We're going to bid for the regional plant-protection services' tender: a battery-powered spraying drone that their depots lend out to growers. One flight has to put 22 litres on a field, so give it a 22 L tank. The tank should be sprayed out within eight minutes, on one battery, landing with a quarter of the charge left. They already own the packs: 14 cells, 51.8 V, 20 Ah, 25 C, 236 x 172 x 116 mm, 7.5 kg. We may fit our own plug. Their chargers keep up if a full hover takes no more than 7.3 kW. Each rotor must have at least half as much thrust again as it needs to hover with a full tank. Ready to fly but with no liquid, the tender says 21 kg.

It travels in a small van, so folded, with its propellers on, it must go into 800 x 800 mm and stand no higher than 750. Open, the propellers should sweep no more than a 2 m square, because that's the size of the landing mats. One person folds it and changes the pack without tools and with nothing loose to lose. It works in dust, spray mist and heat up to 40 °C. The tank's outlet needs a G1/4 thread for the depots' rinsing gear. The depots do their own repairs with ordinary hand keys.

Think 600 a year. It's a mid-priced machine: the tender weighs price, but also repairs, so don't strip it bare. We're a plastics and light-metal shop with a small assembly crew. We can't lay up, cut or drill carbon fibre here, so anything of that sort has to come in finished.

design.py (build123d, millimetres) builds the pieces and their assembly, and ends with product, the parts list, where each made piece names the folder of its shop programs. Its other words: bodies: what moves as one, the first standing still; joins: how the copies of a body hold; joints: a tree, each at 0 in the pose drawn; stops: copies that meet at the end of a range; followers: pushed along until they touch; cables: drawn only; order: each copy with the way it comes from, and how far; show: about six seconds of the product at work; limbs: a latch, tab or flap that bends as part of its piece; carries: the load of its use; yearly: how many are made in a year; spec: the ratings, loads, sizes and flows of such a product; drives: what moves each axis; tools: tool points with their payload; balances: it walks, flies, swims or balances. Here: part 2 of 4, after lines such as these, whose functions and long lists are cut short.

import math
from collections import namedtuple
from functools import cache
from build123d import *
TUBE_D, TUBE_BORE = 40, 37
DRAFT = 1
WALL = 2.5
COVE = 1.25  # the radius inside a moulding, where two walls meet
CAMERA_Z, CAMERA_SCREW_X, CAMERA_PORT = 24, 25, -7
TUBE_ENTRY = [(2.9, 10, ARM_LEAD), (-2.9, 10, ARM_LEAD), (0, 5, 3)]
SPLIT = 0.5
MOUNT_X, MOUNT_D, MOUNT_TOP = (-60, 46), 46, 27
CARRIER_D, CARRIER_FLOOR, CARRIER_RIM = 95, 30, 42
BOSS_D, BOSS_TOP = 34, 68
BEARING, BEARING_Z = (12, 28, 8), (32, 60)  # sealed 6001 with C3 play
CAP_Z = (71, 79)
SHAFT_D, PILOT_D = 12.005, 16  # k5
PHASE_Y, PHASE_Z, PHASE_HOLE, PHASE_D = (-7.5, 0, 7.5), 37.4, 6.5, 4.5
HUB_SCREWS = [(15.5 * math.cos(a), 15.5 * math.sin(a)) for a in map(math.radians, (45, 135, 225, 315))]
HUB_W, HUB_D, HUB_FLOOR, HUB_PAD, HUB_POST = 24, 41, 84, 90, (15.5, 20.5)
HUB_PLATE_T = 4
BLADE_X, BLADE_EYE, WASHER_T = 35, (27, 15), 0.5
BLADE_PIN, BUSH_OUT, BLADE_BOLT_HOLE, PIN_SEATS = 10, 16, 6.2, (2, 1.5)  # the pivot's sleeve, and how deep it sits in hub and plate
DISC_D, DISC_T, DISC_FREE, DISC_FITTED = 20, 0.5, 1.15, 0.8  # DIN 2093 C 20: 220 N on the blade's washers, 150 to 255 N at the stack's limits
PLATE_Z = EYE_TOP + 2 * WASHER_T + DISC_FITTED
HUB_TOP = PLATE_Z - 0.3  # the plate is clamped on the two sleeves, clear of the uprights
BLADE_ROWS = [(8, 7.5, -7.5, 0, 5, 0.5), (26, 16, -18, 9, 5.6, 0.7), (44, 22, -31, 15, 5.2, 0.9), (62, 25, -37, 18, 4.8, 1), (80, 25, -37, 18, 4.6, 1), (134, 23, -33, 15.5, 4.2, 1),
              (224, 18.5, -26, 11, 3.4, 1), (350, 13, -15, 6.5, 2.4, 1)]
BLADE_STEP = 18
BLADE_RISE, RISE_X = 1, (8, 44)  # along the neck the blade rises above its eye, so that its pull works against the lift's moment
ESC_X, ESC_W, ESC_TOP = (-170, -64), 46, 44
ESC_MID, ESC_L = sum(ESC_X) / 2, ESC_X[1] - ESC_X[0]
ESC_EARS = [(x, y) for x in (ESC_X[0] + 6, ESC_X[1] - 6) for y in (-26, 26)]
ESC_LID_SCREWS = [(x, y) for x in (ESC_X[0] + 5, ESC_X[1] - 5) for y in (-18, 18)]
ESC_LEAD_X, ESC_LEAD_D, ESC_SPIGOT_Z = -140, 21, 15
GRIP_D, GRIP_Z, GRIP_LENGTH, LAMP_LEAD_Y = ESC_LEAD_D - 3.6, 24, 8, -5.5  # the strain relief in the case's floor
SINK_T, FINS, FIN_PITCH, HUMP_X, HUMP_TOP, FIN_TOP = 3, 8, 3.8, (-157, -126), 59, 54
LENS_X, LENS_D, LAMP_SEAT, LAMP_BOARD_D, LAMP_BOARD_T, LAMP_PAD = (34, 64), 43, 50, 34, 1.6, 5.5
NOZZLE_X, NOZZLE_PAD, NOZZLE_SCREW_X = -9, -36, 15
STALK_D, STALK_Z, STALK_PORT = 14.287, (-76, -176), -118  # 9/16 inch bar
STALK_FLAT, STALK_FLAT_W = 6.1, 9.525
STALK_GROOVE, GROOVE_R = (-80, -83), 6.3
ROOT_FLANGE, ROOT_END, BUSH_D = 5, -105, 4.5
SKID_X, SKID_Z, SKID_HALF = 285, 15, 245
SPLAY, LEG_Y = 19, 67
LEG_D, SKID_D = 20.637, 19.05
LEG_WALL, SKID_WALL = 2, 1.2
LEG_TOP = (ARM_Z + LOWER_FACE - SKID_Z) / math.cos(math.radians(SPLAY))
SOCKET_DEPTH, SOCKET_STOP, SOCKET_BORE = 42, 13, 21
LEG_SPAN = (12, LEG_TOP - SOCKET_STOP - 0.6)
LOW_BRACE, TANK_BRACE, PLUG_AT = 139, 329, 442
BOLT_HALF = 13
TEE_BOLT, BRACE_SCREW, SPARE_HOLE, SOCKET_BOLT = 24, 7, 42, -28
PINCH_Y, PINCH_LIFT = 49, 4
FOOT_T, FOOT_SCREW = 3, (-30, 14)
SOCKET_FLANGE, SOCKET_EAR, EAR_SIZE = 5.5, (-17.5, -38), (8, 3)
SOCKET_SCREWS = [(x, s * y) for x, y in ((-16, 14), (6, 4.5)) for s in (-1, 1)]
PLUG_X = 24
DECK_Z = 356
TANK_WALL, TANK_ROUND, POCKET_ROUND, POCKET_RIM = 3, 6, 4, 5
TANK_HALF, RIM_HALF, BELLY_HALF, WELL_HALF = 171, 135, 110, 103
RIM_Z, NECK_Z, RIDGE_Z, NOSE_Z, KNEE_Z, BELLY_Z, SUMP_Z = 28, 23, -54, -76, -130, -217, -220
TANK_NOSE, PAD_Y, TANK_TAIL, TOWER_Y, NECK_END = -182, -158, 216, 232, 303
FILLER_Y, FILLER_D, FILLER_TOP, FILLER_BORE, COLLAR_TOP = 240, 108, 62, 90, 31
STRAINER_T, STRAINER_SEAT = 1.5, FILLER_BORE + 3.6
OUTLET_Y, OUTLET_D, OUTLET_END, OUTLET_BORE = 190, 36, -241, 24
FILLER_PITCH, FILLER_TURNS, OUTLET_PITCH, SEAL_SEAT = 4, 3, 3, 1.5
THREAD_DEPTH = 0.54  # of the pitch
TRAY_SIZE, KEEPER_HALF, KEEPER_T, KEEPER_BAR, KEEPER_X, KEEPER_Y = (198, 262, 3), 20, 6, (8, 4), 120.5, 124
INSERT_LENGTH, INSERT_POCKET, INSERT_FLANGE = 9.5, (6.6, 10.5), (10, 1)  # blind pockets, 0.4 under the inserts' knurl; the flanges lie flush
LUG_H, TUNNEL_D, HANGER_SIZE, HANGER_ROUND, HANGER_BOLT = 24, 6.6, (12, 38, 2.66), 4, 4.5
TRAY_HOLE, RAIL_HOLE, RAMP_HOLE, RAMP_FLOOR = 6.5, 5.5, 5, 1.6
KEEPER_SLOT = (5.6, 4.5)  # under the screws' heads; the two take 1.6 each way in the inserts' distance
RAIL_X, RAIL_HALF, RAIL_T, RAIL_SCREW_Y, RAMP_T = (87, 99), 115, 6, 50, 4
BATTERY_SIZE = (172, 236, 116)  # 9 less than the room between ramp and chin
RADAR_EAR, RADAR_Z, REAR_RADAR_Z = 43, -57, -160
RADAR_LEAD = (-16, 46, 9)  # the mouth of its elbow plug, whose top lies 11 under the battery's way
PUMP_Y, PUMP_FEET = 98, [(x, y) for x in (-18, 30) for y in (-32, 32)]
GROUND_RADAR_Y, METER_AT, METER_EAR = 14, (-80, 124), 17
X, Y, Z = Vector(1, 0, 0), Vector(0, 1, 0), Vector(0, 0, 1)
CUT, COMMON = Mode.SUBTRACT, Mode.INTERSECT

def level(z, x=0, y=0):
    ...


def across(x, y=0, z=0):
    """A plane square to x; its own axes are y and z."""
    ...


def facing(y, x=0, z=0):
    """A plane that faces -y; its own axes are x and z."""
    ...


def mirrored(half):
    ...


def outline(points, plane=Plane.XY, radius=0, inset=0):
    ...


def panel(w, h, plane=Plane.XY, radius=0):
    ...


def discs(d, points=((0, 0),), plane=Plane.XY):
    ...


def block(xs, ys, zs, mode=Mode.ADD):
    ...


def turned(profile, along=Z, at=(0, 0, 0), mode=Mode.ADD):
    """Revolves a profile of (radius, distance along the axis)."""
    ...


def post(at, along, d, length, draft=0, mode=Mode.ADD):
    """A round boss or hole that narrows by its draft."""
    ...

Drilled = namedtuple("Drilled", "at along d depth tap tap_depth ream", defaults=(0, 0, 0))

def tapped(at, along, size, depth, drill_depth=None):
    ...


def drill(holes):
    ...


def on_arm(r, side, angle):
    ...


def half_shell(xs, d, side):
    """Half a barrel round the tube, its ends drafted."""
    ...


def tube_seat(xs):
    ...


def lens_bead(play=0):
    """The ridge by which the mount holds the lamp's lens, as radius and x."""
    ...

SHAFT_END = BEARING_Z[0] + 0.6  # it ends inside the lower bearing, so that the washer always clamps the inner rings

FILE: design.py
SHAFT_PROFILE = [(SHAFT_D / 2 - 0.5, SHAFT_END), (SHAFT_D / 2, SHAFT_END + 1), (SHAFT_D / 2, CAP_Z[1]), (PILOT_D / 2 - 0.03, CAP_Z[1]), (PILOT_D / 2 - 0.03, CAP_Z[1] + 1.6), (PILOT_D / 2 - 0.4, CAP_Z[1] + 2)]
SHAFT_HOLE = tapped((0, 0, SHAFT_END), Z, 5, 10.5, 13)
SHAFT_WASHER = (5.3, 15, 2)  # DIN 7349; it bridges the bearing's bore


def make_motor_shaft():
    with BuildPart() as part:
        turned([(0, SHAFT_END), *SHAFT_PROFILE, (0, SHAFT_PROFILE[-1][1])])
        drill([SHAFT_HOLE])
    return part.part


SPACER_D, SPACER_BORE, SPACER_EDGE = 15.5, 12.1, 0.2
ROTOR_SPACER, BEARING_SPACER = (SPACER_D, SPACER_BORE, BOSS_TOP, CAP_Z[0]), (SPACER_D, SPACER_BORE, BEARING_Z[0] + BEARING[2], BEARING_Z[1])


def spacer(d, bore, low, high):
    r = d / 2
    with BuildPart() as part:
        turned([(bore / 2, low), (r - SPACER_EDGE, low), (r, low + SPACER_EDGE), (r, high - SPACER_EDGE), (r - SPACER_EDGE, high), (bore / 2, high)])
    return part.part


def make_rotor_spacer():
    return spacer(*ROTOR_SPACER)


def make_bearing_spacer():
    """Between the inner rings, so that the shaft's screw doesn't load the balls."""
    return spacer(*BEARING_SPACER)


BLADE_POINTS = [(BLADE_X, 0), (-BLADE_X, 0)]


def hub_outline(plane=Plane.XY):
    with BuildSketch(plane) as sketch:
        SlotCenterToCenter(2 * BLADE_X, HUB_W)
        Circle(HUB_D / 2)
        fillet([v for v in sketch.vertices() if 10 < abs(v.X) < 20], 6)
    return sketch.sketch


def make_hub():
    with BuildPart() as part:
        extrude(hub_outline(level(CAP_Z[1])), HUB_TOP - CAP_Z[1])
        block((-HUB_POST[0], HUB_POST[0]), (-HUB_D, HUB_D), (HUB_FLOOR, HUB_TOP), CUT)
        for s in (-1, 1):
            block((s * HUB_POST[1], s * 60), (-HUB_D, HUB_D), (HUB_PAD, HUB_TOP), CUT)
        extrude(discs(PILOT_D), HUB_TOP, mode=CUT)
        extrude(discs(4.5, HUB_SCREWS), HUB_TOP, mode=CUT)
        extrude(discs(6, BLADE_POINTS), HUB_TOP, mode=CUT)
        extrude(discs(BLADE_PIN, BLADE_POINTS, level(HUB_PAD)), -PIN_SEATS[0], mode=CUT)
    return part.part


def make_hub_plate():
    with BuildSketch() as plan:
        Rectangle(2 * BLADE_X, 19)
        with Locations(*BLADE_POINTS, (0, 0)):
            Circle(11.5)
        fillet([v for v in plan.vertices() if 9 < abs(v.Y) < 10], 4)
        with Locations((-17, 0), (17, 0)):
            RectangleRounded(15, 10, 3, mode=CUT)
        with Locations(*BLADE_POINTS):
            Circle(BLADE_BOLT_HOLE / 2, mode=CUT)
    with BuildPart() as part:
        extrude(plan.sketch, HUB_PLATE_T)
        extrude(discs(BLADE_PIN, BLADE_POINTS), PIN_SEATS[1], mode=CUT)
    return part.part


def blade_rise(x):
    return BLADE_RISE * min(max((x - RISE_X[0]) / (RISE_X[1] - RISE_X[0]), 0), 1)


def chord_z(row, y):
    """Height of a blade's chord line."""
    return blade_rise(row[0]) + y * math.tan(math.radians(row[3]))


def blade_rows():
    """The blade's sizes at even steps."""
    rows = []
    for x in range(BLADE_ROWS[0][0], BLADE_ROWS[-1][0] + 1, BLADE_STEP):
        a, b = next((a, b) for a, b in zip(BLADE_ROWS, BLADE_ROWS[1:]) if x <= b[0])
        rows.append([u + (v - u) * (x - a[0]) / (b[0] - a[0]) for u, v in zip(a, b)])
    return rows


def blade_section(row):
    x, lead, trail, _, thick, above = row
    shares = (0, 0.03, 0.12, 0.3, 0.55, 0.8, 1)
    fulness = (0, 0.42, 0.8, 1, 0.82, 0.42, 0)
    sides = [[Vector(x, y := lead + (trail - lead) * u, chord_z(row, y) + way * (0.5 + part * (thick - 1) * f)) for u, f in zip(shares, fulness)] for way, part in ((1, above), (-1, 1 - above))]
    skins = [Edge.make_spline(points, parameters=[u ** 0.6 for u in shares]) for points in sides]
    return Face(Wire([skins[0], Edge.make_line(sides[0][-1], sides[1][-1]), skins[1], Edge.make_line(sides[1][0], sides[0][0])]))


# The neck runs from the eye into the blade, and its shoulders stop against the hub's upright: distance from the pivot, half width, height above and below, twist
NECK_ROWS = [(5, 12.1, 4.3, 7.2, 0), (13, 13.35, 4.3, 7.4, 2.5), (26, 14, 4.3, 7.8, 9), (48, 13, 4.4, 6, 15.4), (70, 12.4, 3.6, 3, 18), (134, 11, 2.4, 0.2, 15.5)]
NECK_WEDGE = [(8, 14, 7.3), (30, 9, 7.3), (54, 2, 5.2)]  # carries the eye's top out along the neck: distance from the pivot, width, height
# Three narrow slots core it from below to four deep ribs, so that no wall is thick enough to void: place across the neck, then distance from the pivot and height of the floor at each end
NECK_SLOTS = [(-7.2, (8.4, 1.6), (98, -2.2)), (0, (11, 4), (98, 0.6)), (7.2, (8.4, 2.4), (98, 3.8))]
SLOT_W, SLOT_MOUTH, SLOT_ROUND = 3.2, -12, 1


def blade_neck(x, half, above, below, twist):
    slope = math.tan(math.radians(twist))
    return outline([(y, z + y * slope + blade_rise(x)) for y, z in mirrored([(0.92 * half, -below), (half - 0.1, -below / 3), (half, 0), (half - 0.1, above / 3), (0.6 * half, above)])], across(x))


def neck_slot(y, start, end, grow=0):
    """The room of one slot, with its round ends and sloping floor."""
    (x0, z0), (x1, z1) = start, end
    with BuildSketch(level(SLOT_MOUTH, (x0 + x1) / 2, y)) as plan:
        SlotOverall(x1 - x0 + 2 * grow, SLOT_W + 2 * grow)
    with BuildPart() as part:
        extrude(plan.sketch, -2 * SLOT_MOUTH, taper=DRAFT)
        split(bisect_by=Plane((x0, y, z0 + grow), z_dir=(z0 - z1, 0, x1 - x0)), keep=Keep.BOTTOM)
        fillet(part.faces().sort_by().last.edges(), SLOT_ROUND)
    return part.part

@cache
def make_blade_ccw():
    r, half = BLADE_EYE[0] / 2, BLADE_EYE[1] / 2
    slots = [neck_slot(*slot) for slot in NECK_SLOTS]
    with BuildPart() as part:
        loft([blade_section(row) for row in blade_rows()])
        loft([blade_neck(*row) for row in NECK_ROWS], ruled=True)
        loft([outline(mirrored([(w / 2 + 0.3, 2), (w / 2 - 0.3, top)]), across(x)) for x, w, top in NECK_WEDGE], ruled=True)
        turned([(0, -half), (r - 0.15, -half), (r, 0), (r - 0.15, half), (0, half)])
        add(slots, mode=CUT)
        post((0, 0, -half), Z, BUSH_OUT, 2 * half, mode=CUT)
    return part.part


PIVOT_SLEEVE = (BLADE_PIN - 0.03, BLADE_BOLT_HOLE, HUB_PAD - PIN_SEATS[0], PLATE_Z + PIN_SEATS[1])


def make_blade_bush():
    return make_ring(BLADE_PIN + 0.03, BUSH_OUT, BLADE_EYE[1])


def make_blade_sleeve():
    """The blade turns on it. It is let into hub and plate, which take the blade's pull off the bolt."""
    return spacer(*PIVOT_SLEEVE)


def make_disc_spring():
    bore, r = BLADE_PIN / 2 + 0.1, DISC_D / 2
    with BuildPart() as part:
        turned([(r, 0), (r, DISC_T), (bore, DISC_FREE), (bore, DISC_FREE - DISC_T)])
    return part.part


def make_blade_cw():
    with BuildPart() as part:
        add(mirror(make_blade_ccw(), Plane.XZ, mode=Mode.PRIVATE))
    return part.part


def esc_ears(side, height):
    for x, y in ESC_EARS:
        post((x, y, side * SPLIT), side * Z, 8, height, DRAFT)
        extrude(panel(6.6, 5, level(side * (SPLIT + height), x, math.copysign(23, y))), height, dir=-side * Z)


ESC_FLOOR, ESC_EAR_T, BOOT_W, BOOT_Z = 11, 4, 23, 34
ESC_EAR_H, ESC_INSERT = 8, (4, 5)  # height of the case's ears; pocket and length of the M3 inserts
ESC_GASKET, ESC_GASKET_T = (ESC_L - 1, ESC_W - 1), 1
ESC_RIM = ESC_TOP - 0.8 * ESC_GASKET_T


def make_esc_case():
    with BuildPart() as room:
        extrude(panel(ESC_L - 2 * WALL - 1.8, ESC_W - 2 * WALL - 1.2, level(ESC_FLOOR, ESC_MID), 1), ESC_TOP, taper=-0.6)
        post((ESC_X[0], 0, 0), X, TUBE_D + 2 * WALL, ESC_L, mode=CUT)
        for x, y in ESC_LID_SCREWS:
            post((x, y, 0), Z, 8.4, ESC_TOP + 12, 0.6, CUT)
    with BuildPart() as part:
        extrude(panel(ESC_L, ESC_W, level(SPLIT, ESC_MID), 2), ESC_RIM - SPLIT, taper=0.6)
        esc_ears(1, ESC_EAR_H)
        add(room.part, mode=CUT)
        post((ESC_LEAD_X, 0, ESC_SPIGOT_Z), Z, ESC_LEAD_D + 1.5, GRIP_Z - ESC_SPIGOT_Z, DRAFT)  # the seat of the lead grip
        tube_seat(ESC_X)
        post((ESC_LEAD_X, 0, TUBE_D / 2), -Z, ESC_LEAD_D - 1, TUBE_D / 2 - ESC_SPIGOT_Z, DRAFT)  # a loose lining of the hole in the tube
        post((ESC_LEAD_X, 0, ESC_SPIGOT_Z), Z, GRIP_D, 10, -DRAFT, CUT)
        extrude(outline(mirrored([(BOOT_W / 2, BOOT_Z), (BOOT_W / 2 + 0.2, ESC_RIM)]), across(ESC_X[1])), 4, both=True, mode=CUT)
        for x, y in ESC_LID_SCREWS:
            post((x, y, ESC_TOP), -Z, ESC_INSERT[0], ESC_INSERT[1] + 1.8, mode=CUT)
            post((x, y, 0), Z, 5.4, ESC_TOP - 9, DRAFT, CUT)
        for x, y in ESC_EARS:  # the insert goes in from above, so that its screw draws it against a shoulder
            post((x, y, SPLIT), Z, 3.4, ESC_EAR_H, mode=CUT)
            post((x, y, SPLIT + ESC_EAR_H), -Z, *ESC_INSERT, mode=CUT)
    return part.part


def make_esc_shell():
    with BuildPart() as part:
        half_shell(ESC_X, TUBE_D + 2 * WALL, -1)
        esc_ears(-1, ESC_EAR_T)
        tube_seat(ESC_X)
        for x, y in ESC_EARS:
            post((x, y, -SPLIT), -Z, 3.4, ESC_EAR_T, mode=CUT)
    return part.part


def make_heat_sink():
    base = ESC_TOP + SINK_T
    hump, hump_l = sum(HUMP_X) / 2, HUMP_X[1] - HUMP_X[0]
    with BuildPart() as part:
        extrude(panel(ESC_L - 1, ESC_W - 1, level(ESC_TOP, ESC_MID), 2), SINK_T, taper=3)
        extrude(panel(hump_l + 1, 33, level(base, hump), 2), HUMP_TOP - base, taper=3)
        for i in range(FINS):
            y = (i - (FINS - 1) / 2) * FIN_PITCH
            for (x0, x1), (u0, u1), top in (((ESC_X[0] + 3, HUMP_X[0] + 1), (HUMP_X[0] - 1, HUMP_X[0] + 1), HUMP_TOP - 1), ((HUMP_X[1] - 1, ESC_X[1] - 3), (HUMP_X[1] - 1, ESC_X[1] - 9), FIN_TOP)):
                loft([panel(x1 - x0, 1.7, level(base, (x0 + x1) / 2, y)), panel(u1 - u0, 1.2, level(top, (u0 + u1) / 2, y))], ruled=True)
        extrude(panel(hump_l - 4, 28, level(ESC_TOP, hump), 1.5), HUMP_TOP - ESC_TOP - WALL, taper=2, mode=CUT)  # room for the capacitors
        extrude(discs(3.4, ESC_LID_SCREWS, level(ESC_TOP)), SINK_T, mode=CUT)
    return part.part


ESC_GASKET_OPENING = [(s * x, t * y) for s, t, way in ((1, 1, 1), (-1, 1, -1), (-1, -1, 1), (1, -1, -1)) for x, y in [(50, 13), (44, 13), (44, 20)][::way]]


def make_esc_gasket():
    with BuildPart() as part:
        extrude(panel(*ESC_GASKET, radius=2), ESC_GASKET_T)
        extrude(outline(ESC_GASKET_OPENING, radius=1.5), ESC_GASKET_T, mode=CUT)
        extrude(discs(3.4, [(x - ESC_MID, y) for x, y in ESC_LID_SCREWS]), ESC_GASKET_T, mode=CUT)
    return part.part


ESC_UNDER = ESC_TOP - 3.6
# Keyed plugs under the board: width, thickness, depth in the socket, length outside it, and the leads
PHASE_PLUG, PHASE_PORT = (23, 7.4, 9, 12, PHASE_D, PHASE_Y), across(ESC_MID + 1, z=ESC_UNDER - 5.2).location
LAMP_PLUG, LAMP_PORT = (6, 3.6, 3, 3, 1.6, (-1, 1)), Pos(ESC_LEAD_X, -8, ESC_UNDER - 4.5) * Rot(180, 0, 0)


def make_lead_plug(w, t, depth, length, lead, poles):
    with BuildPart() as part:
        extrude(keyed(w, t, -depth), depth)
        extrude(keyed(w + 1, t + 1, 0), length)
        extrude(discs(lead + 0.1, [(x, 0) for x in poles], level(length)), -2, mode=CUT)
    return part.part


def riser(y, z):
    """Where a lead from that place in the tube's bush rises through the lead grip."""
    return -y, TUBE_ENTRY[0][1] - z


def make_lead_grip():
    """The bore squeezes it onto the leads, and a pull from the fold draws its flange onto the case, so that none reaches the board."""
    r = GRIP_D / 2
    with BuildPart() as part:
        turned([(0, -GRIP_LENGTH), (r - 0.4, -GRIP_LENGTH), (r + 0.4, 1.5 - GRIP_LENGTH), (r + 0.55, 0), (r + 2, 0), (r + 2, 2), (0, 2)])
        for y, z, lead in TUBE_ENTRY:
            post((*riser(y, z), 2), -Z, lead, GRIP_LENGTH + 2, mode=CUT)
        for x in LAMP_PLUG[5]:
            post((x, LAMP_LEAD_Y, 2), -Z, LAMP_PLUG[4], GRIP_LENGTH + 2, mode=CUT)
    return part.part


def lead_socket(w, t, depth, *_):
    with BuildPart() as part:
        extrude(panel(w + 3, t + 3), -depth - 1.5)
        extrude(keyed(w - 0.02, t - 0.02, -depth), depth, mode=CUT)
    return part.part


def make_esc_board():
    with BuildPart() as part:
        extrude(panel(80, 34, level(ESC_UNDER, ESC_MID - 2), 2), 1.6)
        with Locations((ESC_MID + 14, 0, ESC_TOP - 1)), GridLocations(14, 15, 3, 2):
            Box(10, 11, 2)
        for y in (-6.5, 6.5):
            post((HUMP_X[0] + 5, y, ESC_TOP + 4.1), X, 12.5, 20)
        add([PHASE_PORT * lead_socket(*PHASE_PLUG), LAMP_PORT * lead_socket(*LAMP_PLUG)])
    return part.part


def make_lead_boot():
    """Shields the three phase leads between the speed controller and the motor."""
    with BuildPart() as part:
        extrude(outline(mirrored([(BOOT_W / 2, BOOT_Z), (BOOT_W / 2 + 0.2, ESC_RIM)]), across(ESC_X[1] - 3)), -CARRIER_D / 2 - ESC_X[1] + 3)
        extrude(outline(mirrored([(BOOT_W / 2 + 2, BOOT_Z - 5), (BOOT_W / 2 + 2, ESC_TOP + 1)]), across(ESC_X[1] - 0.3), 2), 7)
        for y in PHASE_Y:  # the nipples line the holes in the motor
            post((-CARRIER_D / 2, y, PHASE_Z), X, PHASE_HOLE, 3.5)
            post((ESC_X[1] - 3, y, PHASE_Z), X, PHASE_D + 0.1, 25, mode=CUT)
    return part.part


def make_lamp_lens():
    r = LENS_D / 2
    with BuildPart() as part:
        turned([(17.5, LENS_X[0]), (19.5, LENS_X[0]), (TUBE_D / 2, LENS_X[0] + 1), *lens_bead(), (TUBE_D / 2, MOUNT_X[1]), (r - 0.8, MOUNT_X[1]), (r - 1.2, LENS_X[1] - 5), (r - 4, LENS_X[1] - 1), (8, LENS_X[1]), (0, LENS_X[1]),
                (0, LENS_X[1] - 2.5), (8, LENS_X[1] - 2.5), (14.5, LENS_X[1] - 3.4), (16, LENS_X[1] - 6), (16.2, LAMP_SEAT), (17.2, LAMP_SEAT)], X)
        for i in range(12):
            post((MOUNT_X[1], *on_arm(r - 2, 0, 30 * i + 15)), X, 4.6, 15, 2)
    return part.part


def make_lamp_board():
    with BuildPart() as part:
        extrude(discs(LAMP_BOARD_D), LAMP_BOARD_T)
    return part.part


STALK_SCREWS = [(s * NOZZLE_SCREW_X, 0) for s in (-1, 1)]


def make_stalk_root():
    """It lets the stalk bend aside when it strikes something; a bead in its bore holds the stalk."""
    grip, (high, low) = STALK_D / 2 - 0.3, STALK_GROOVE
    with BuildPart() as part:
        extrude(panel(42, 28, level(NOZZLE_PAD - ROOT_FLANGE), 10), ROOT_FLANGE, taper=-DRAFT)
        turned([(0, NOZZLE_PAD - ROOT_FLANGE), (10.6, NOZZLE_PAD - ROOT_FLANGE), (10.4, NOZZLE_PAD - 10), (9.9, NOZZLE_PAD - 11), (9.3, ROOT_END), (0, ROOT_END)])
        turned([(0, NOZZLE_PAD), (4.5, NOZZLE_PAD), (4, STALK_Z[0]), (grip, STALK_Z[0]), (grip, high), (GROOVE_R, high - 0.3), (GROOVE_R, low + 1), (grip, low), (grip, ROOT_END), (0, ROOT_END)], mode=CUT)
        extrude(discs(BUSH_D, STALK_SCREWS, level(NOZZLE_PAD)), -ROOT_FLANGE, mode=CUT)
    return part.part


def make_stalk_bush():
    """The screw tightens on it, with the rubber squeezed by a tenth."""
    with BuildPart() as part:
        turned([(1.65, 0), (4, 0), (4, -0.5), (BUSH_D / 2, -0.5), (BUSH_D / 2, -ROOT_FLANGE), (1.65, -ROOT_FLANGE)])
    return part.part


STALK_PROFILE = [(STALK_D / 2 - 0.4, STALK_Z[1]), (STALK_D / 2, STALK_Z[1] + 0.4), (STALK_D / 2, STALK_Z[0] - 2), (STALK_D / 2 - 1, STALK_Z[0])]
STALK_BORE = tapped((0, 0, STALK_Z[1]), Z, 10, 12.5)
STALK_PASSAGE = Drilled((0, 0, STALK_Z[1]), Z, 5.5, STALK_PORT - STALK_Z[1] + 3)
STALK_HOLES = [tapped((-STALK_FLAT, 0, STALK_PORT), X, 5, 6.8, 7.6)]


def make_stalk():
    with BuildPart() as part:
        turned([(0, STALK_Z[1]), *STALK_PROFILE, (0, STALK_Z[0])])
        turned([(GROOVE_R, STALK_GROOVE[0]), (STALK_D, STALK_GROOVE[0]), (STALK_D, STALK_GROOVE[1]), (GROOVE_R, STALK_GROOVE[1])], mode=CUT)
        extrude(panel(STALK_D, STALK_FLAT_W, across(-STALK_FLAT, z=STALK_PORT)), -2, mode=CUT)  # the seat of the elbow's seal
        for hole in (STALK_BORE, STALK_PASSAGE, *STALK_HOLES):
            drill([hole])
    return part.part


def make_stalk_elbow():
    with BuildPart() as part:
        turned([(0, 3.5), (2.5, 3.5), (2.5, 0), (3.5, 0), (3.5, -9), (0, -9)], X)
        turned([(0, -5), (5, -5), (6.3, 2), (6.3, 9), (0, 9)], at=(-10, 0, 0))
        post((-10, 0, 9), -Z, 8, 7, mode=CUT)
        post((-10, 0, 9), -Z, 3, 10.5, mode=CUT)
        post((-10, 0, 0), X, 3, 14, mode=CUT)
    return part.part


def make_nozzle_body():
    with BuildPart() as part:
        turned([(0, 10), (5, 10), (5, 0), (10.5, 0), (10.5, -6), (8, -8), (8, -46), (0, -46)])
        extrude(panel(32, 5, level(-6), 2), 5)
        turned([(0, 0), (9, 0), (9, 13), (13, 13), (13, 30), (9, 33), (4, 33), (4, 37), (0, 37)], Y, (0, 0, -25))
        for i in range(8):
            x, z = on_arm(12.5, 0, 45 * i + 22.5)
            post((x, 14, z - 25), Y, 4.5, 15)
        post((0, 0, 10), -Z, 5, 56, mode=CUT)
    return part.part


def make_nozzle_cap():
    with BuildPart() as part:
        turned([(0, -42), (12.5, -42), (12.5, -58), (10.5, -64), (0, -64)])
        extrude(panel(36, 4, level(-60), 1.5), 16)
        turned([(0, -42), (8, -42), (8, -46), (7.5, -46), (7.5, -49), (5.5, -49), (5.5, -64), (0, -64)], mode=CUT)
    return part.part


def make_nozzle_tip():
    with BuildPart() as part:
        turned([(2.5, -46), (7.5, -46), (7.5, -49), (5.5, -49), (5.5, -65), (3.5, -68), (0.6, -68), (0.6, -65), (2.5, -63)])
        extrude(outline([(0, -66), (-1, -68), (1, -68)], across(0)), 6, both=True, mode=CUT)
    return part.part


# ---------------------------------------------------------------- landing gear

LEVEL = Rot(0, SPLAY, 0)  # the aircraft's level, seen from a leg
SOCKET_HOLES = [Drilled((0, 0, -SOCKET_DEPTH), Z, SOCKET_BORE, SOCKET_DEPTH - SOCKET_STOP), Drilled((BOLT_HALF, 0, SOCKET_BOLT), -X, 3.4, 2 * BOLT_HALF + 2),
                Drilled((SOCKET_EAR[0], -EAR_SIZE[1] / 2, SOCKET_EAR[1]), Y, 3.4, EAR_SIZE[1] + 2),
                *[tapped(tuple((LEVEL * Pos(x, y)).position), -Plane(LEVEL).z_dir, 4, SOCKET_FLANGE + 1.6, SOCKET_FLANGE + 2.4) for x, y in SOCKET_SCREWS]]


def make_leg_socket(holes=SOCKET_HOLES):
    with BuildPart() as core:
        post((0, 0, -SOCKET_DEPTH), Z, 20.2, SOCKET_DEPTH, 0.8)
        split(bisect_by=Plane(LEVEL).offset(-SOCKET_FLANGE), keep=Keep.BOTTOM)
    with BuildPart() as part:
        extrude(panel(31, 37.6, level(12, -5.2), 4), 30, dir=-Z, taper=DRAFT)
        split(bisect_by=Plane(LEVEL).offset(-SOCKET_FLANGE))
        post((0, 0, 8), -Z, 2 * BOLT_HALF + 0.6, SOCKET_DEPTH + 8, 0.6)
        for s in (-1, 1):
            loft([panel(3, 6, level(0, -3, s * 14.5)), panel(2, 2, level(-22, -3, s * 11.5))], ruled=True)
            loft([panel(3, 9, level(0, s * 11.75)), panel(3, 8, level(SOCKET_BOLT - 5, s * 11.42))], ruled=True)
        with BuildSketch(facing(0, *SOCKET_EAR)):  # an ear for a cable tie
            Circle(EAR_SIZE[0] / 2)
            Rectangle(6, EAR_SIZE[0], align=(Align.MIN, Align.CENTER))
        extrude(amount=EAR_SIZE[1] / 2, both=True)
        split(bisect_by=Plane(LEVEL), keep=Keep.BOTTOM)
        add(core.part, mode=CUT)
        drill(holes)
        if holes:  # the drill's point
            post((0, 0, -SOCKET_STOP), Z, SOCKET_BORE, 1, 59, CUT)
    return part.part


# At the tank the leg is bent most, and only its outer wall, which is in compression, is drilled.
LEG_HOLES = [*[Drilled((LEG_D / 2, 0, s), -X, 3.4, LEG_D + 2) for s in (TEE_BOLT, LEG_TOP + SOCKET_BOLT)],
             tapped((LEG_D / 2, 0, TANK_BRACE + BRACE_SCREW), -X, 4, LEG_WALL + 2), Drilled((LEG_D / 2, 0, TANK_BRACE + SPARE_HOLE), -X, 3.3, LEG_WALL + 2)]
SKID_HOLES = [Drilled((SKID_D / 2, y, 0), -X, 3.4, SKID_D + 2) for y in (-LEG_Y, LEG_Y)]


def make_leg():
    with BuildPart() as part:
        turned([(LEG_D / 2 - LEG_WALL, LEG_SPAN[0]), (LEG_D / 2, LEG_SPAN[0]), (LEG_D / 2, LEG_SPAN[1]), (LEG_D / 2 - LEG_WALL, LEG_SPAN[1])])
        drill(LEG_HOLES)
    return part.part


def make_skid():
    with BuildPart() as part:
        turned([(SKID_D / 2 - SKID_WALL, -SKID_HALF), (SKID_D / 2, -SKID_HALF), (SKID_D / 2, SKID_HALF), (SKID_D / 2 - SKID_WALL, SKID_HALF)], Y)
        drill(SKID_HOLES)
    return part.part


TEE_HALF, TEE_TOP, TEE_PLAY = 17, 35, 0.3
TEE_HOLES = [Drilled((BOLT_HALF, 0, z), -X, 3.4, 2 * BOLT_HALF + 2) for z in (0, TEE_BOLT)]


def make_skid_tee(holes=TEE_HOLES):
    with BuildPart() as part:
        end = [(12.2, TEE_HALF - 3), (12.9, TEE_HALF - 2.3), (12.9, TEE_HALF - 0.6), (12.3, TEE_HALF), (0, TEE_HALF)]  # a bead round each mouth
        turned([*[(r, -y) for r, y in reversed(end)], *end], Y)
        turned([(0, 0), (11.5, 0), (12.8, 12), (12.8, TEE_TOP - 3), (13.5, TEE_TOP - 2.3), (13.5, TEE_TOP - 0.6), (12.9, TEE_TOP), (0, TEE_TOP)])
        extrude(outline(mirrored([(8.5, -5.5), (4.5, TEE_BOLT + 5.5)]), across(0), 3), BOLT_HALF, both=True, taper=DRAFT)
        post((0, -TEE_HALF, 0), Y, SKID_D + TEE_PLAY, 2 * TEE_HALF, mode=CUT)
        post((0, 0, LEG_SPAN[0]), Z, LEG_D + TEE_PLAY, TEE_TOP, mode=CUT)
        post((0, 0, LEG_SPAN[0]), -Z, LEG_D - 2 * SKID_WALL, LEG_SPAN[0], DRAFT, CUT)
        drill(holes)
    return part.part


def make_skid_cap():
    with BuildPart() as part:
        r = SKID_Z
        turned([(0, 8), (r - 4, 8), (r - 1, 5.5), (r, 1), (r, -3), (r - 1, -3.5), (r - 1, -5), (r, -5.5), (r, -16), (r - 1, -16.5), (r - 1, -18), (r - 0.3, -18.5), (r - 2.8, -50),
                (SKID_D / 2 + 0.3, -50), (SKID_D / 2 - 0.4, -48), (SKID_D / 2 - 0.4, 0), (0, 0)])
        rib = loft([panel(3, 3.4, level(-20, r - 1.7)), panel(3, 3.4, level(-49, r - 2.7))], mode=Mode.PRIVATE)
        add([rib.rotate(Axis.Z, 90 * i) for i in range(4)])
    return part.part


COLLAR_R, COLLAR_HALF, BAR_HALF = 12.9, 13, 5
COLLAR_PROFILE = [(0, -COLLAR_HALF), (COLLAR_R - 0.2, -COLLAR_HALF), (COLLAR_R, 0), (COLLAR_R - 0.2, COLLAR_HALF), (0, COLLAR_HALF)]
PINCH_HOLES = [Drilled((BAR_HALF, s * PINCH_Y, 0), -X, 3.4, 2 * BAR_HALF + 2) for s in (-1, 1)]
TANK_BRACE_HOLES = [hole._replace(at=(*hole.at[:2], PINCH_LIFT)) for hole in PINCH_HOLES] + [Drilled((BOLT_HALF, s * LEG_Y, BRACE_SCREW), -X, 4.1, 6) for s in (-1, 1)]


def collar(y=0):
    turned(COLLAR_PROFILE, at=(0, y, 0))


def collar_bore(y=0):
    r = LEG_D / 2 + 0.02
    turned([(0, -30), (r + 0.5, -30), (r, 0), (r + 0.5, 30), (0, 30)], at=(0, y, 0), mode=CUT)


def through_slot(w, length, x=0, y=0):
    extrude(panel(w, length, level(0, x, y)), COLLAR_HALF + 1, both=True, taper=-0.6, mode=CUT)


FOOT_RIB_X, FOOT_RIB_Y, FOOT_RIB_TOP = (-34, -11.3, -8), 6.5, COLLAR_HALF - 1  # a rib's toe, the top of its slope and its end inside the collar


@cache
def footed_collar():
    """A collar with the foot that carries the tank, coved into it above and below, and two ribs with rounded roots."""
    toe, top, end = FOOT_RIB_X
    with BuildPart() as rib:
        with BuildSketch(across(toe)) as section:
            Polygon(*mirrored([(3, -1), (3, -0.05), (1.5, -0.05), (1.2, FOOT_RIB_TOP)]), align=None)
            fillet(section.vertices().group_by(Axis.Y)[1].sort_by(Axis.X)[1:3], COVE)
        extrude(amount=end - toe)
        split(bisect_by=Plane((toe, 0, 0), z_dir=(-FOOT_RIB_TOP, 0, top - toe)), keep=Keep.BOTTOM)
    with BuildPart() as part:
        with BuildSketch(facing(0)) as flanged:
            Polygon(*COLLAR_PROFILE, align=None)
            Rectangle(45, FOOT_T, align=(Align.MIN, Align.MAX))
            fillet([v for v in flanged.vertices() if abs(v.X - COLLAR_R) < 0.1], COVE)
        revolve(axis=Axis.Z)
        extrude(panel(32, 40, level(0, -19), 5), COLLAR_HALF, both=True, mode=COMMON)
        collar()
        with Locations((0, -FOOT_RIB_Y), (0, FOOT_RIB_Y)):
            add(rib.part)
        extrude(discs(4.5, [(FOOT_SCREW[0], s * FOOT_SCREW[1]) for s in (-1, 1)]), -FOOT_T, mode=CUT)
        extrude(panel(BOLT_HALF + 0.05, 8, level(0, (BOLT_HALF + 0.05) / 2)), COLLAR_HALF - 1, taper=0.5)  # the seat of the brace's screw
    return part.part


def brace(feet, holes):
    with BuildPart() as part:
        extrude(panel(2 * BAR_HALF, 2 * LEG_Y), 8, both=True, taper=0.6)
        for y in (-LEG_Y, LEG_Y):
            if feet:
                add(Pos(0, y) * footed_collar())
            else:
                collar(y)
            collar_bore(y)
            through_slot(2, 20, y=math.copysign(LEG_Y - 15, y))
        for y in (-29, 0, 29):
            through_slot(5, 26.5, y=y)
        drill(holes)
    return part.part


def make_side_brace(holes=PINCH_HOLES):
    return brace(False, holes)


def make_tank_brace(holes=TANK_BRACE_HOLES):
    return brace(True, holes)


PLUG_SIZE, PLUG_PIN, PLUG_POLE, PLUG_DEPTH = (20, 42), 12, 9, 14  # QS12
HOLDER_PINCH_X = -17.5
HOLDER_HOLES = [Drilled((HOLDER_PINCH_X, -BAR_HALF, 0), Y, 3.4, 2 * BAR_HALF + 2)]


def plug_pocket():
    with BuildPart() as part:
        extrude(panel(PLUG_SIZE[0] + 0.1, PLUG_SIZE[1] + 0.1, facing(16, PLUG_X), 3), 32, taper=-0.6)
    return part.part


def make_plug_holder(holes=HOLDER_HOLES):
    with BuildPart() as part:
        collar()
        extrude(panel(PLUG_SIZE[0] + 7, 30, level(0, PLUG_X - 1), 2), PLUG_SIZE[1] / 2 + 3, both=True, taper=DRAFT)
        extrude(panel(14, 2 * BAR_HALF, level(0, -16), 1), 8, both=True, taper=0.6)
        collar_bore()
        through_slot(18, 2, x=-16)
        add(plug_pocket(), mode=CUT)
        drill(holes)
    return part.part


def plug_nose(play):
    return keyed(PLUG_SIZE[1] - 4 + play, PLUG_SIZE[0] - 4 + play, 0).moved(facing(-17).location * Rot(0, 0, 90))


def make_power_socket():
    """The aircraft's half, which is dead when unplugged, has the pins, inside a keyed shroud."""
    with BuildPart() as part:
        extrude(panel(*PLUG_SIZE, facing(14), 3), 31)
        extrude(plug_nose(0), PLUG_DEPTH, dir=Y, mode=CUT)
        for s in (-1, 1):
            post((0, -15, s * PLUG_POLE), Y, PLUG_PIN, PLUG_DEPTH)
    return part.part


def make_battery_plug():
    """The live half has its contacts sunk in their bores."""
    with BuildPart() as part:
        extrude(panel(*PLUG_SIZE, facing(-17), 3), 18)
        extrude(plug_nose(-0.2), PLUG_DEPTH - 0.5, dir=Y)
        for s in (-1, 1):
            post((0, -16, s * PLUG_POLE), Y, PLUG_PIN - 0.02, PLUG_DEPTH, mode=CUT)
    return part.part


# ---------------------------------------------------------------- tank

LEG = Pos(SKID_X, 0, SKID_Z) * Rot(0, -SPLAY, 0)
SIDES = [LEG, Rot(0, 0, 180) * LEG]
TANK = Pos(0, 0, DECK_Z)
LEDGES = [TANK.inverse() * side * Pos(0, y, TANK_BRACE - FOOT_T) for side in SIDES for y in (-LEG_Y, LEG_Y)]
PAD = Pos(0, PAD_Y, 0) * Rot(90 - 3, 0, 0) * Pos(0, RADAR_Z)
REAR_PAD = Pos(0, TOWER_Y, RIDGE_Z) * Rot(0, 0, 180) * Rot(90 + DRAFT, 0, 0) * Pos(0, REAR_RADAR_Z - RIDGE_Z)
BELLY = Pos(0, 0, BELLY_Z) * Rot(180, 0, 0)
RIM_KEEPERS = [Pos(s * KEEPER_X, 0, RIM_Z) * Rot(0, 0, 90) for s in (-1, 1)]
TRAY_KEEPERS = [Pos(0, s * KEEPER_Y) for s in (-1, 1)]
PUMP, METER, GROUND_RADAR = BELLY * Pos(0, -PUMP_Y) * Rot(0, 0, -90), BELLY * Pos(METER_AT[0], -METER_AT[1]), BELLY * Pos(0, -GROUND_RADAR_Y)
RADARS = [PAD, REAR_PAD, GROUND_RADAR]


def pair(places, half):
    return [place * Pos(s * half, 0) for place in places for s in (-1, 1)]


LEDGE_SEATS = [ledge * Pos(FOOT_SCREW[0], s * FOOT_SCREW[1]) for ledge in LEDGES for s in (-1, 1)]
HANGERS = [ledge * Pos(FOOT_SCREW[0], 0, -LUG_H) * Rot(180, 0, 0) for ledge in LEDGES]
HANGER_HOLES = [(0, s * FOOT_SCREW[1]) for s in (-1, 1)]
RAIL_SCREWS = [(sum(RAIL_X) / 2, s * RAIL_SCREW_Y) for s in (-1, 1)]
RAIL_SEATS = [Pos(s * x, y) for s in (1, -1) for x, y in RAIL_SCREWS]
PUMP_SEATS = [PUMP * Pos(x, y) for x, y in PUMP_FEET] + pair([METER], METER_EAR)
INSERT_SEATS = pair(RIM_KEEPERS + TRAY_KEEPERS, KEEPER_HALF) + pair(RADARS, RADAR_EAR) + pair([PAD * Pos(0, y) for y in (-22, 22)], 33) + PUMP_SEATS + RAIL_SEATS
TANK_HOLES = [Drilled((0, OUTLET_Y, SUMP_Z), Z, OUTLET_D - 2 * TANK_WALL, 6)]


def facets(inside, *faces):
    """Planes through three points each, looking away from the point inside."""
    planes = []
    for a, b, c in faces:
        normal = (Vector(b) - Vector(a)).cross(Vector(c) - Vector(a))
        planes.append(Plane(a, z_dir=normal if normal.dot(Vector(a) - Vector(inside)) > 0 else -normal))
    return planes


def lengthwise(x0, z0, x1, z1):
    return (x0, 0, z0), (x1, 0, z1), (x0, 1, z0)


def crosswise(y0, z0, y1, z1):
    return (0, y0, z0), (0, y1, z1), (1, y0, z0)


def flat(z):
    return crosswise(0, z, 1, z)


def both_sides(*faces):
    return [*faces, *[[(-x, y, z) for x, y, z in face] for face in faces]]


def faceted(planes, inset=0, radius=0):
    with BuildPart() as part:
        Box(900, 900, 900)
        for plane in planes:
            split(bisect_by=plane.offset(-inset), keep=Keep.BOTTOM)
        if radius > inset:
            fillet(part.edges(), radius - inset)
    return part.part


def creases(shape):
    """The edges where two faces meet at an angle."""
    normals = {}
    for face in shape.faces():
        for edge in face.edges():
            normals.setdefault(edge, []).append(face.normal_at(edge @ 0.5))
    return [edge for edge, sides in normals.items() if sides[0].get_angle(sides[-1]) > 2]


NOSE_CORNER, SIDE_CORNER = (55, TANK_NOSE, NOSE_Z), (TANK_HALF, -136, RIDGE_Z)
REAR_CORNERS = (TANK_HALF, 162, RIDGE_Z), (126, TANK_TAIL, RIDGE_Z)
RAKE_END = -56
UNDER_NECK = (TOWER_Y, -98), (NECK_END, -5)

HULL = facets((0, 50, -80), flat(RIM_Z), flat(BELLY_Z), crosswise(TANK_NOSE, NOSE_Z, -166, 0), crosswise(TANK_NOSE, NOSE_Z, RAKE_END, BELLY_Z),
              crosswise(TANK_TAIL, RIDGE_Z, 180, RIM_Z), crosswise(TANK_TAIL, RIDGE_Z, TANK_TAIL - 8, BELLY_Z),
              *both_sides(lengthwise(TANK_HALF, RIDGE_Z, RIM_HALF, RIM_Z), lengthwise(TANK_HALF, RIDGE_Z, TANK_HALF - 1.5, KNEE_Z), lengthwise(TANK_HALF - 1.5, KNEE_Z, BELLY_HALF, BELLY_Z),
                          (NOSE_CORNER, SIDE_CORNER, (46, -167, 0)), (NOSE_CORNER, SIDE_CORNER, (BELLY_HALF, -14, BELLY_Z)),
                          (*REAR_CORNERS, (RIM_HALF, 146, RIM_Z)), (*REAR_CORNERS, (BELLY_HALF + 20, 190, BELLY_Z))))
TOWER_SIDES = both_sides(lengthwise(66, RIDGE_Z, 64, NECK_Z), lengthwise(66, RIDGE_Z, 59, -138))
TOWER = facets((0, 200, -20), flat(NECK_Z), flat(SUMP_Z), crosswise(150, 0, 156, SUMP_Z), crosswise(TOWER_Y, RIDGE_Z, TOWER_Y + (SUMP_Z - RIDGE_Z) * math.tan(math.radians(DRAFT)), SUMP_Z), *TOWER_SIDES)
NECK = facets((0, 240, 0), flat(NECK_Z), crosswise(190, 0, 190, 1), crosswise(*UNDER_NECK[0], *UNDER_NECK[1]), crosswise(NECK_END, -5, NECK_END - 1, NECK_Z),
              *TOWER_SIDES, *both_sides(((66, 266, RIDGE_Z), (28, NECK_END + 2, RIDGE_Z), (64, 266, NECK_Z))))
WELL = facets((0, 0, 20), flat(0), crosswise(135, 0, 140, RIM_Z), *both_sides(lengthwise(WELL_HALF, 0, WELL_HALF + 3, RIM_Z)))
STEP = facets((0, -170, 20), flat(0), crosswise(-128, 0, -100, RIM_Z))
RECESS = facets((0, -200, -40), crosswise(PAD_Y, 0, PAD_Y - 100 * math.tan(math.radians(3)), -100), *both_sides(((51, PAD_Y, 0), (52, PAD_Y - 5, -100), (68, TANK_NOSE, 0))))
SCOOP = facets((0, 0, -60), flat(-LUG_H), lengthwise(-40, -LUG_H, -76, -LUG_H - 100), *[((-40, s * 25, -LUG_H), (0, s * 28, -LUG_H), (-76, s * 26.5, -LUG_H - 100)) for s in (1, -1)])
GROOVE = facets((0, 0, 20), flat(0), lengthwise(-39, 0, -35, 66), *[((-39, s * 24, 0), (0, s * 26, 0), (-35, s * 25, 66)) for s in (1, -1)])
NOTCH = facets((0, -170, 0), flat(-12), crosswise(PAD_Y + 13, 0, PAD_Y + 12, -12), *both_sides(lengthwise(14, 0, 13, -12)))
POCKETS = [WELL, STEP, RECESS, NOTCH, *[[Plane(ledge * plane.location) for plane in pocket] for ledge in LEDGES for pocket in (GROOVE, SCOOP)]]
JUNCTION = facets((0, 190, -60), flat(NECK_Z), flat(BELLY_Z), crosswise(160, 0, 160, 1), crosswise(224, 0, 224, 1),
                  *both_sides(lengthwise(78, RIDGE_Z, 64, BELLY_Z), ((66, TANK_TAIL, RIDGE_Z), (56, TANK_TAIL + 10, RIDGE_Z), (52.4, TANK_TAIL - 8, BELLY_Z)),
                              ((66, TANK_TAIL, RIDGE_Z), (56, TANK_TAIL + 11, RIDGE_Z), (64, 182.2, NECK_Z))))


@cache
def tank_body(inset=0, collar_top=COLLAR_TOP):
    """The tank's outside, or with an inset the room for the liquid."""
    with BuildPart() as part:
        add(faceted(HULL, inset, TANK_ROUND))
        for planes in POCKETS:
            add(faceted(planes, -inset, POCKET_ROUND), mode=CUT)
        fillet(creases(part.part), POCKET_RIM - inset)
        add([faceted(planes, inset, TANK_ROUND) for planes in (TOWER, NECK)])
        r = FILLER_D / 2 - inset
        if inset:  # the wall runs round the inside corners
            add(faceted(JUNCTION, inset, TANK_ROUND + 1))
            turned([(0, NECK_Z - 5), (r + 3.7, NECK_Z - 5), (r - 0.5, NECK_Z - 0.8), (0, NECK_Z - 0.8)], at=(0, FILLER_Y, 0))
        post((0, FILLER_Y, NECK_Z - 8), Z, 2 * r, collar_top - NECK_Z + 8)
        add([seat * insert_pocket(inset) for seat in INSERT_SEATS] + [seat * bolt_tunnel(inset) for seat in LEDGE_SEATS], mode=CUT)
    return part.part


def make_tank():
    with BuildPart() as part:
        add(tank_body())
        add(tank_body(TANK_WALL), mode=CUT)
        drill(TANK_HOLES)
    return part.part


def run_out(pitch):
    return pitch + 2


def neck_profile(d, length, pitch):
    """From the rim down: thread, run-out, the shoulder that is spin-welded to the tank, and its spigot."""
    r, shoulder, groove = d / 2, 2 - length, d / 2 - 2 * pitch / 3
    return [(r - 1.5, 0), (r, -1.5), (r, shoulder + run_out(pitch)), (groove, shoulder + run_out(pitch)), (groove, shoulder), (r, shoulder), (r, -length), (r - TANK_WALL, -length), (r - TANK_WALL, -length - TANK_WALL)]


def neck(d, bore, length, pitch):
    """The origin lies on the rim. A piece of its own"""
    with BuildPart() as part:
        turned([(bore / 2, 0), *neck_profile(d, length, pitch), (bore / 2, -length - TANK_WALL)])
    return part.part


FILLER_NECK, OUTLET_NECK = (FILLER_D, FILLER_BORE, FILLER_TOP - COLLAR_TOP, FILLER_PITCH), (OUTLET_D, OUTLET_BORE, SUMP_Z - OUTLET_END, OUTLET_PITCH)


def make_filler_neck():
    """The strainer hangs in a recess, so that the gasket seals on the rim itself."""
    with BuildPart() as part:
        add(neck(*FILLER_NECK))
        post((0, 0, 0), -Z, STRAINER_SEAT, STRAINER_T, mode=CUT)
    return part.part


def make_outlet_neck():
    return neck(*OUTLET_NECK)


def make_insert():
    """Melted into a blind pocket, so that the wall is never pierced; what it holds bears on its flange."""
    r, (flange, thick) = INSERT_POCKET[0] / 2, INSERT_FLANGE
    with BuildPart() as part:
        turned([(2, 0), (flange / 2, 0), (flange / 2, -thick), (r + 0.02, -thick), (r + 0.02, 0.5 - INSERT_LENGTH), (r - 0.3, -INSERT_LENGTH), (2, -INSERT_LENGTH)])
    return part.part


@cache
def insert_pocket(wall):
    """The pocket for an insert, or the wall round it."""
    r, end, (flange, thick) = INSERT_POCKET[0] / 2 + wall, -INSERT_POCKET[1] - wall, INSERT_FLANGE
    with BuildPart() as part:
        if wall:
            turned([(0, -0.5), (r + 1.3, -0.5), (r + 1.3, 0.2 - wall), (r, -wall - 1.1), (r, end), (0, end)])
            fillet(part.edges().group_by(Axis.Z)[0], wall + 0.3)
        else:
            turned([(0, 0), (flange / 2, 0), (flange / 2, -thick), (r, -thick), (r, end), (0, end)])
    return part.part


@cache
def bolt_tunnel(wall):
    """The way for a bolt through a lug, or the wall round it, which ties the lug's two skins together and keeps the liquid in."""
    r = TUNNEL_D / 2 + wall
    half = [(0, -0.5), (r + 0.7, -0.5), (r + 0.7, 0.2 - wall), (r, -wall - 0.7)] if wall else [(0, 1), (r, 1)]
    with BuildPart() as part:
        turned([*half, *[(x, -LUG_H - z) for x, z in reversed(half)]])
    return part.part


def make_tank_hanger():
    """A rear one carries 120 N with a full tank, which is 0.3 MPa on the lug and under 3 MPa in the wall round it."""
    with BuildPart() as part:
        extrude(panel(*HANGER_SIZE[:2], radius=HANGER_ROUND), HANGER_SIZE[2])
        extrude(discs(HANGER_BOLT, HANGER_HOLES), HANGER_SIZE[2], mode=CUT)
    return part.part


GASKET_T, GASKET_D = 2, FILLER_D - 2 * THREAD_DEPTH * FILLER_PITCH + 0.4
CAP_CEILING, CAP_SKIRT, CAP_GRIP = GASKET_T - 0.3, -26, -13
CAP_THREAD = -FILLER_TURNS * FILLER_PITCH  # below it the skirt is plain, and guides the cap onto its thread


def cap_bore(r, pitch, mouth, floor, blank):
    """From the floor to the mouth: the seal's seat and the thread, or the moulding's drafted bore."""
    minor, step = r - THREAD_DEPTH * pitch, floor + math.copysign(SEAL_SEAT, mouth - floor)
    return [(minor - 0.6, floor), (minor - 0.25, mouth)] if blank else [(minor, floor), (minor, step), (r, step), (r, mouth)]


def make_filler_cap(blank=False):
    """The origin lies on the filler's rim."""
    r, top = FILLER_D / 2, CAP_CEILING + 3
    with BuildPart() as part:
        turned([*cap_bore(r, FILLER_PITCH, CAP_THREAD, CAP_CEILING, blank), (r + 0.3, CAP_THREAD), (r + 0.45, CAP_SKIRT), (r + 2.8, CAP_SKIRT), (r + 3.2, CAP_GRIP), (r + 2.8, top), (47, top), (46.6, top + 4), (44.4, top + 4), (44, top), (13, top), (12.4, top + 8), (4, top + 8),
                (4, top + 5), (9.6, top + 5), (10, CAP_CEILING)])
        grips = [extrude(panel(5.5, 2.6, level(CAP_GRIP, r + 4, y)), top - CAP_GRIP, taper=DRAFT, mode=Mode.PRIVATE) for y in (-6, 0, 6)]
        add([grip.rotate(Axis.Z, 45 * i) for grip in grips for i in range(8)])
        for s in (-1, 1):  # a thumb flat on each side of the skirt
            extrude(outline(mirrored([(15, CAP_SKIRT), (10, CAP_SKIRT + 7)]), across(s * (r + 2))), 3, dir=s * X, mode=CUT)
        for i in range(4):
            extrude(panel(34, 2.2, Plane(Rot(0, 0, 90 * i + 45) * Pos(28.5, 0, top))), 3, taper=2)
    return part.part


def make_cap_gasket():
    with BuildPart() as part:
        extrude(discs(GASKET_D), GASKET_T)
        extrude(discs(FILLER_BORE), GASKET_T, mode=CUT)
    return part.part


def make_vent_valve():
    with BuildPart() as part:
        turned([(1, -6), (3.6, -6), (4.6, -3), (4, -3), (4, 0), (11, 0), (11, 3), (9, 5), (1, 5)])
    return part.part


def make_strainer():
    with BuildPart() as part:
        collar = FILLER_BORE / 2 - 0.15
        turned([(0, -45), (30, -45), (collar, -6), (collar, 0), (STRAINER_SEAT / 2 - 0.2, 0), (STRAINER_SEAT / 2 - 0.2, STRAINER_T), (collar - 1.35, STRAINER_T), (collar - 1.35, -6), (29.3, -44), (0, -44)])
        with BuildSketch(level(-45)):
            with GridLocations(10, 10, 4, 4):
                Circle(2)
        extrude(amount=1, mode=CUT)
    return part.part


FILTER_T = 2
G14, G14_PITCH, PORT_Z = 13.16, 1.337, -12  # G1/4
PORT_HOLES = [Drilled((0, 0, PORT_Z), Z, 11.8, 15, G14, 14)]


OUTLET_SKIRT, OUTLET_FLOOR = 13, 0.3 - FILTER_T


def make_outlet_cap(blank=False, holes=PORT_HOLES):
    """The origin lies on the outlet's rim."""
    r = OUTLET_D / 2
    with BuildPart() as part:
        turned([*cap_bore(r, OUTLET_PITCH, OUTLET_SKIRT, OUTLET_FLOOR, blank), (r + 2.6, OUTLET_SKIRT), (r + 3, -4.2), (9.6, -4.2), (9.4, PORT_Z), (5.75, PORT_Z), (5.55, OUTLET_FLOOR)])
        for i in range(12):
            post((*on_arm(r + 2.4, 0, 30 * i + 15), -4.2), Z, 3.4, 15, DRAFT)
        drill(holes)
    return part.part


def make_outlet_filter():
    with BuildPart() as part:
        turned([(9, -FILTER_T), (OUTLET_D / 2 - 2, -FILTER_T), (OUTLET_D / 2 - 2, 0), (10.5, 0), (9.5, 30), (0, 30), (0, 29), (8.5, 29)])
        for z in (8, 15, 22):
            for way in (X, Y):
                post(way * -12 + Z * z, way, 4.5, 24, mode=CUT)
    return part.part


def make_outlet_elbow():
    with BuildPart() as part:
        turned([(0, 8), (G14 / 2, 8), (G14 / 2, 0), (9, 0), (9, -6), (7, -6), (7, -21), (0, -21)])
        post((0, 0, -15), X, 17, 24)
        post((0, 0, 8), -Z, 8, 26, mode=CUT)
        post((0, 0, -15), X, 8, 24, mode=CUT)
        post((12, 0, -15), X, SUCTION_D, 12, mode=CUT)
    return part.part


TRAY_HOLES = [(s * KEEPER_HALF, y) for s in (-1, 1) for y in (-KEEPER_Y, KEEPER_Y)] + [(s * x, y) for s in (1, -1) for x, y in RAIL_SCREWS]


def make_tray():
    with BuildSketch() as plan:
        RectangleRounded(*TRAY_SIZE[:2], 10)
        for s in (-1, 1):
            with Locations(*[(s * 35, 21 * i - 78) for i in range(9)]):
                SlotOverall(48, 6, rotation=s * 33, mode=CUT)
            with Locations(*[(s * x, y) for x in (72, 82) for y in (-80, 0, 80)]):
                SlotOverall(36, 6, rotation=90, mode=CUT)
        with Locations(*TRAY_HOLES):
            Circle(TRAY_HOLE / 2, mode=CUT)
    with BuildPart() as part:
        extrude(plan.sketch, TRAY_SIZE[2])
    return part.part


def make_keeper():
    """A bridge for the battery's strap; on the tray it stops the battery."""
    with BuildPart() as part:
        extrude(panel(2 * KEEPER_HALF, KEEPER_BAR[0], level(KEEPER_T - KEEPER_BAR[1])), KEEPER_BAR[1], taper=DRAFT)
        for s in (-1, 1):
            turned([(0, 0), (4.9, 0), (5, KEEPER_T - KEEPER_BAR[1]), (4.9, KEEPER_T), (0, KEEPER_T)], at=(s * KEEPER_HALF, 0, 0))
        with BuildSketch(level(KEEPER_T - KEEPER_BAR[1])) as slots:
            with Locations((-KEEPER_HALF, 0), (KEEPER_HALF, 0)):
                SlotOverall(*KEEPER_SLOT)
        extrude(slots.sketch, KEEPER_T, both=True, taper=-DRAFT, mode=CUT)
    return part.part


def make_battery_ramp():
    """The pack slides up it and drops behind it; the screws' heads lie sunk, with room to float."""
    with BuildPart() as part:
        extrude(panel(2 * KEEPER_HALF + 14, 18.7, level(0, 0, -3.65), 2), RAMP_T, taper=DRAFT)
        split(bisect_by=Plane((0, -5, RAMP_T), z_dir=(0, -3, 8)), keep=Keep.BOTTOM)
        for s in (-1, 1):
            turned([(0, 0), (RAMP_HOLE / 2, 0), (RAMP_HOLE / 2, RAMP_FLOOR), (4.3, RAMP_FLOOR), (4.4, RAMP_T), (0, RAMP_T)], at=(s * KEEPER_HALF, 0, 0), mode=CUT)
    return part.part


def make_battery_rail():
    """It guides the pack in, and holds it sideways with 1 of play."""
    inner, outer = RAIL_X
    with BuildPart() as part:
        extrude(outline([(outer, -RAIL_HALF), (outer, RAIL_HALF), (outer - 5, RAIL_HALF), (inner, RAIL_HALF - 25), (inner, 25 - RAIL_HALF), (outer - 5, -RAIL_HALF)], radius=2), RAIL_T)
        extrude(discs(RAIL_HOLE, RAIL_SCREWS), RAIL_T, mode=CUT)
    return part.part


BATTERY_Z = TRAY_SIZE[2]
HANDLE_SCREWS, HANDLE_BOW = [(x, BATTERY_SIZE[2] / 2) for x in (-73, 73)], 20


def make_battery():
    w, length, h = BATTERY_SIZE
    with BuildPart() as part:
        extrude(panel(w, h, facing(length / 2, z=h / 2), 8), length)
        chamfer(part.edges().group_by(Axis.Y)[-1], 4)  # leads the pack under the body and up the ramp
        for s in (-1, 1):
            extrude(panel(w - 52, h - 14, facing(s * length / 2, z=h / 2), 4), 3, both=True, mode=CUT)
            for y in (-55, 55):
                extrude(panel(84, h - 26, across(s * w / 2, y, h / 2), 5), 2, both=True, mode=CUT)
        extrude(panel(76, 80, facing(3 - length / 2, z=h / 2), 5), 1.5)
        for x in (-8, 2, 12, 22):
            post((x, 2 - length / 2, 88), -Y, 4, 1.5)
        post((-24, 2 - length / 2, 88), -Y, 11, 1.5)
        extrude(discs(4, HANDLE_SCREWS, facing(-length / 2)), -8, mode=CUT)
        block((w / 2 - 1, w / 2 + 22), (2 - length / 2, 24 - length / 2), (h / 2 - 18, h / 2 + 18))
        with Locations((w / 2 + 22, 13 - length / 2, h / 2)), GridLocations(1, 4, 1, 5):
            Box(2, 1.6, 30, mode=CUT)
    return part.part


def make_battery_handle():
    with BuildSketch(level(BATTERY_SIZE[2] / 2 - 14)) as band:
        with BuildLine():
            ThreePointArc((-66, 0), (0, -HANDLE_BOW), (66, 0))
            Polyline((66, 0), (80, 0), (80, -2), (66, -2))
            ThreePointArc((66, -2), (0, -HANDLE_BOW - 2), (-66, -2))
            Polyline((-66, -2), (-80, -2), (-80, 0), (-66, 0))
        make_face()
    with BuildPart() as part:
        extrude(band.sketch, 28, dir=Z)
        extrude(discs(4.5, HANDLE_SCREWS, facing(0)), 3, mode=CUT)
    return part.part


def make_strap():
    top, bar, side = BATTERY_Z + BATTERY_SIZE[2], RIM_Z + KEEPER_T - KEEPER_BAR[1] / 2, BATTERY_SIZE[0] / 2
    with BuildPart() as part:
        extrude(outline([(-KEEPER_X - 1, bar), (-side + 0.6, top - 4), (-side + 6, top), (side - 6, top), (side - 0.6, top - 4), (KEEPER_X + 1, bar),
                         (KEEPER_X + 2.6, bar), (side + 0.7, top - 3), (side - 5.5, top + 1.5), (-side + 5.5, top + 1.5), (-side - 0.7, top - 3), (-KEEPER_X - 2.6, bar)], facing(0)), 12.5, both=True)
        for s in (-1, 1):
            extrude(panel(KEEPER_BAR[0] + 3, KEEPER_BAR[1] + 3, facing(0, s * KEEPER_X, bar), 1.5), 12.5, both=True)
            extrude(panel(*KEEPER_BAR, facing(0, s * KEEPER_X, bar)), 12.5, both=True, mode=CUT)
    return part.part


# ---------------------------------------------------------------- bought units

def make_radar():
    with BuildPart() as part:
        extrude(panel(76, 76, radius=10), 18)
        chamfer(part.edges().group_by(Axis.Z)[-1], 2)
        extrude(outline(mirrored([(36, -24), (RADAR_EAR + 5, -8), (RADAR_EAR + 5, 8), (36, 24)])), 4)
        post((0, 37, RADAR_LEAD[2]), Y, 12, 15)
        post(RADAR_LEAD, X, 7, -RADAR_LEAD[0], -4)
        with BuildSketch():
            with Locations((-RADAR_EAR, 0), (RADAR_EAR, 0)):
                SlotOverall(5.5, 4.5)
        extrude(amount=4, mode=CUT)
    return part.part


def make_camera():
    with BuildPart() as part:
        extrude(outline(mirrored([(38, -14), (47, -6), (47, 6), (38, 14)]), radius=3), 28)
        chamfer(part.edges().group_by(Axis.Z)[-1], 2)
        extrude(panel(60, 2, level(4, 0, 14)), 20)
        turned([(0, 28), (7, 28), (6, 35), (4, 35), (4, 34), (0, 34)])
        post((0, CAMERA_PORT, 0), Z, 7, 4, mode=CUT)
        for s in (-1, 1):
            post((s * 33, 0, 25), Z, 16, 3, mode=CUT)
            post((s * CAMERA_SCREW_X, 0, 0), Z, 3, 8, mode=CUT)
    return part.part


def make_headlamp():
    with BuildPart() as part:
        turned([(0, 25), (8, 25), (8, 28), (5, 29.5), (0, 30)])
    return part.part


PUMP_AXIS, PORT_X, PORT_Y = 30, -33, 38
SUCTION_D, PUSH_IN = 12, 14  # push-in ports, bored to the hoses' outside
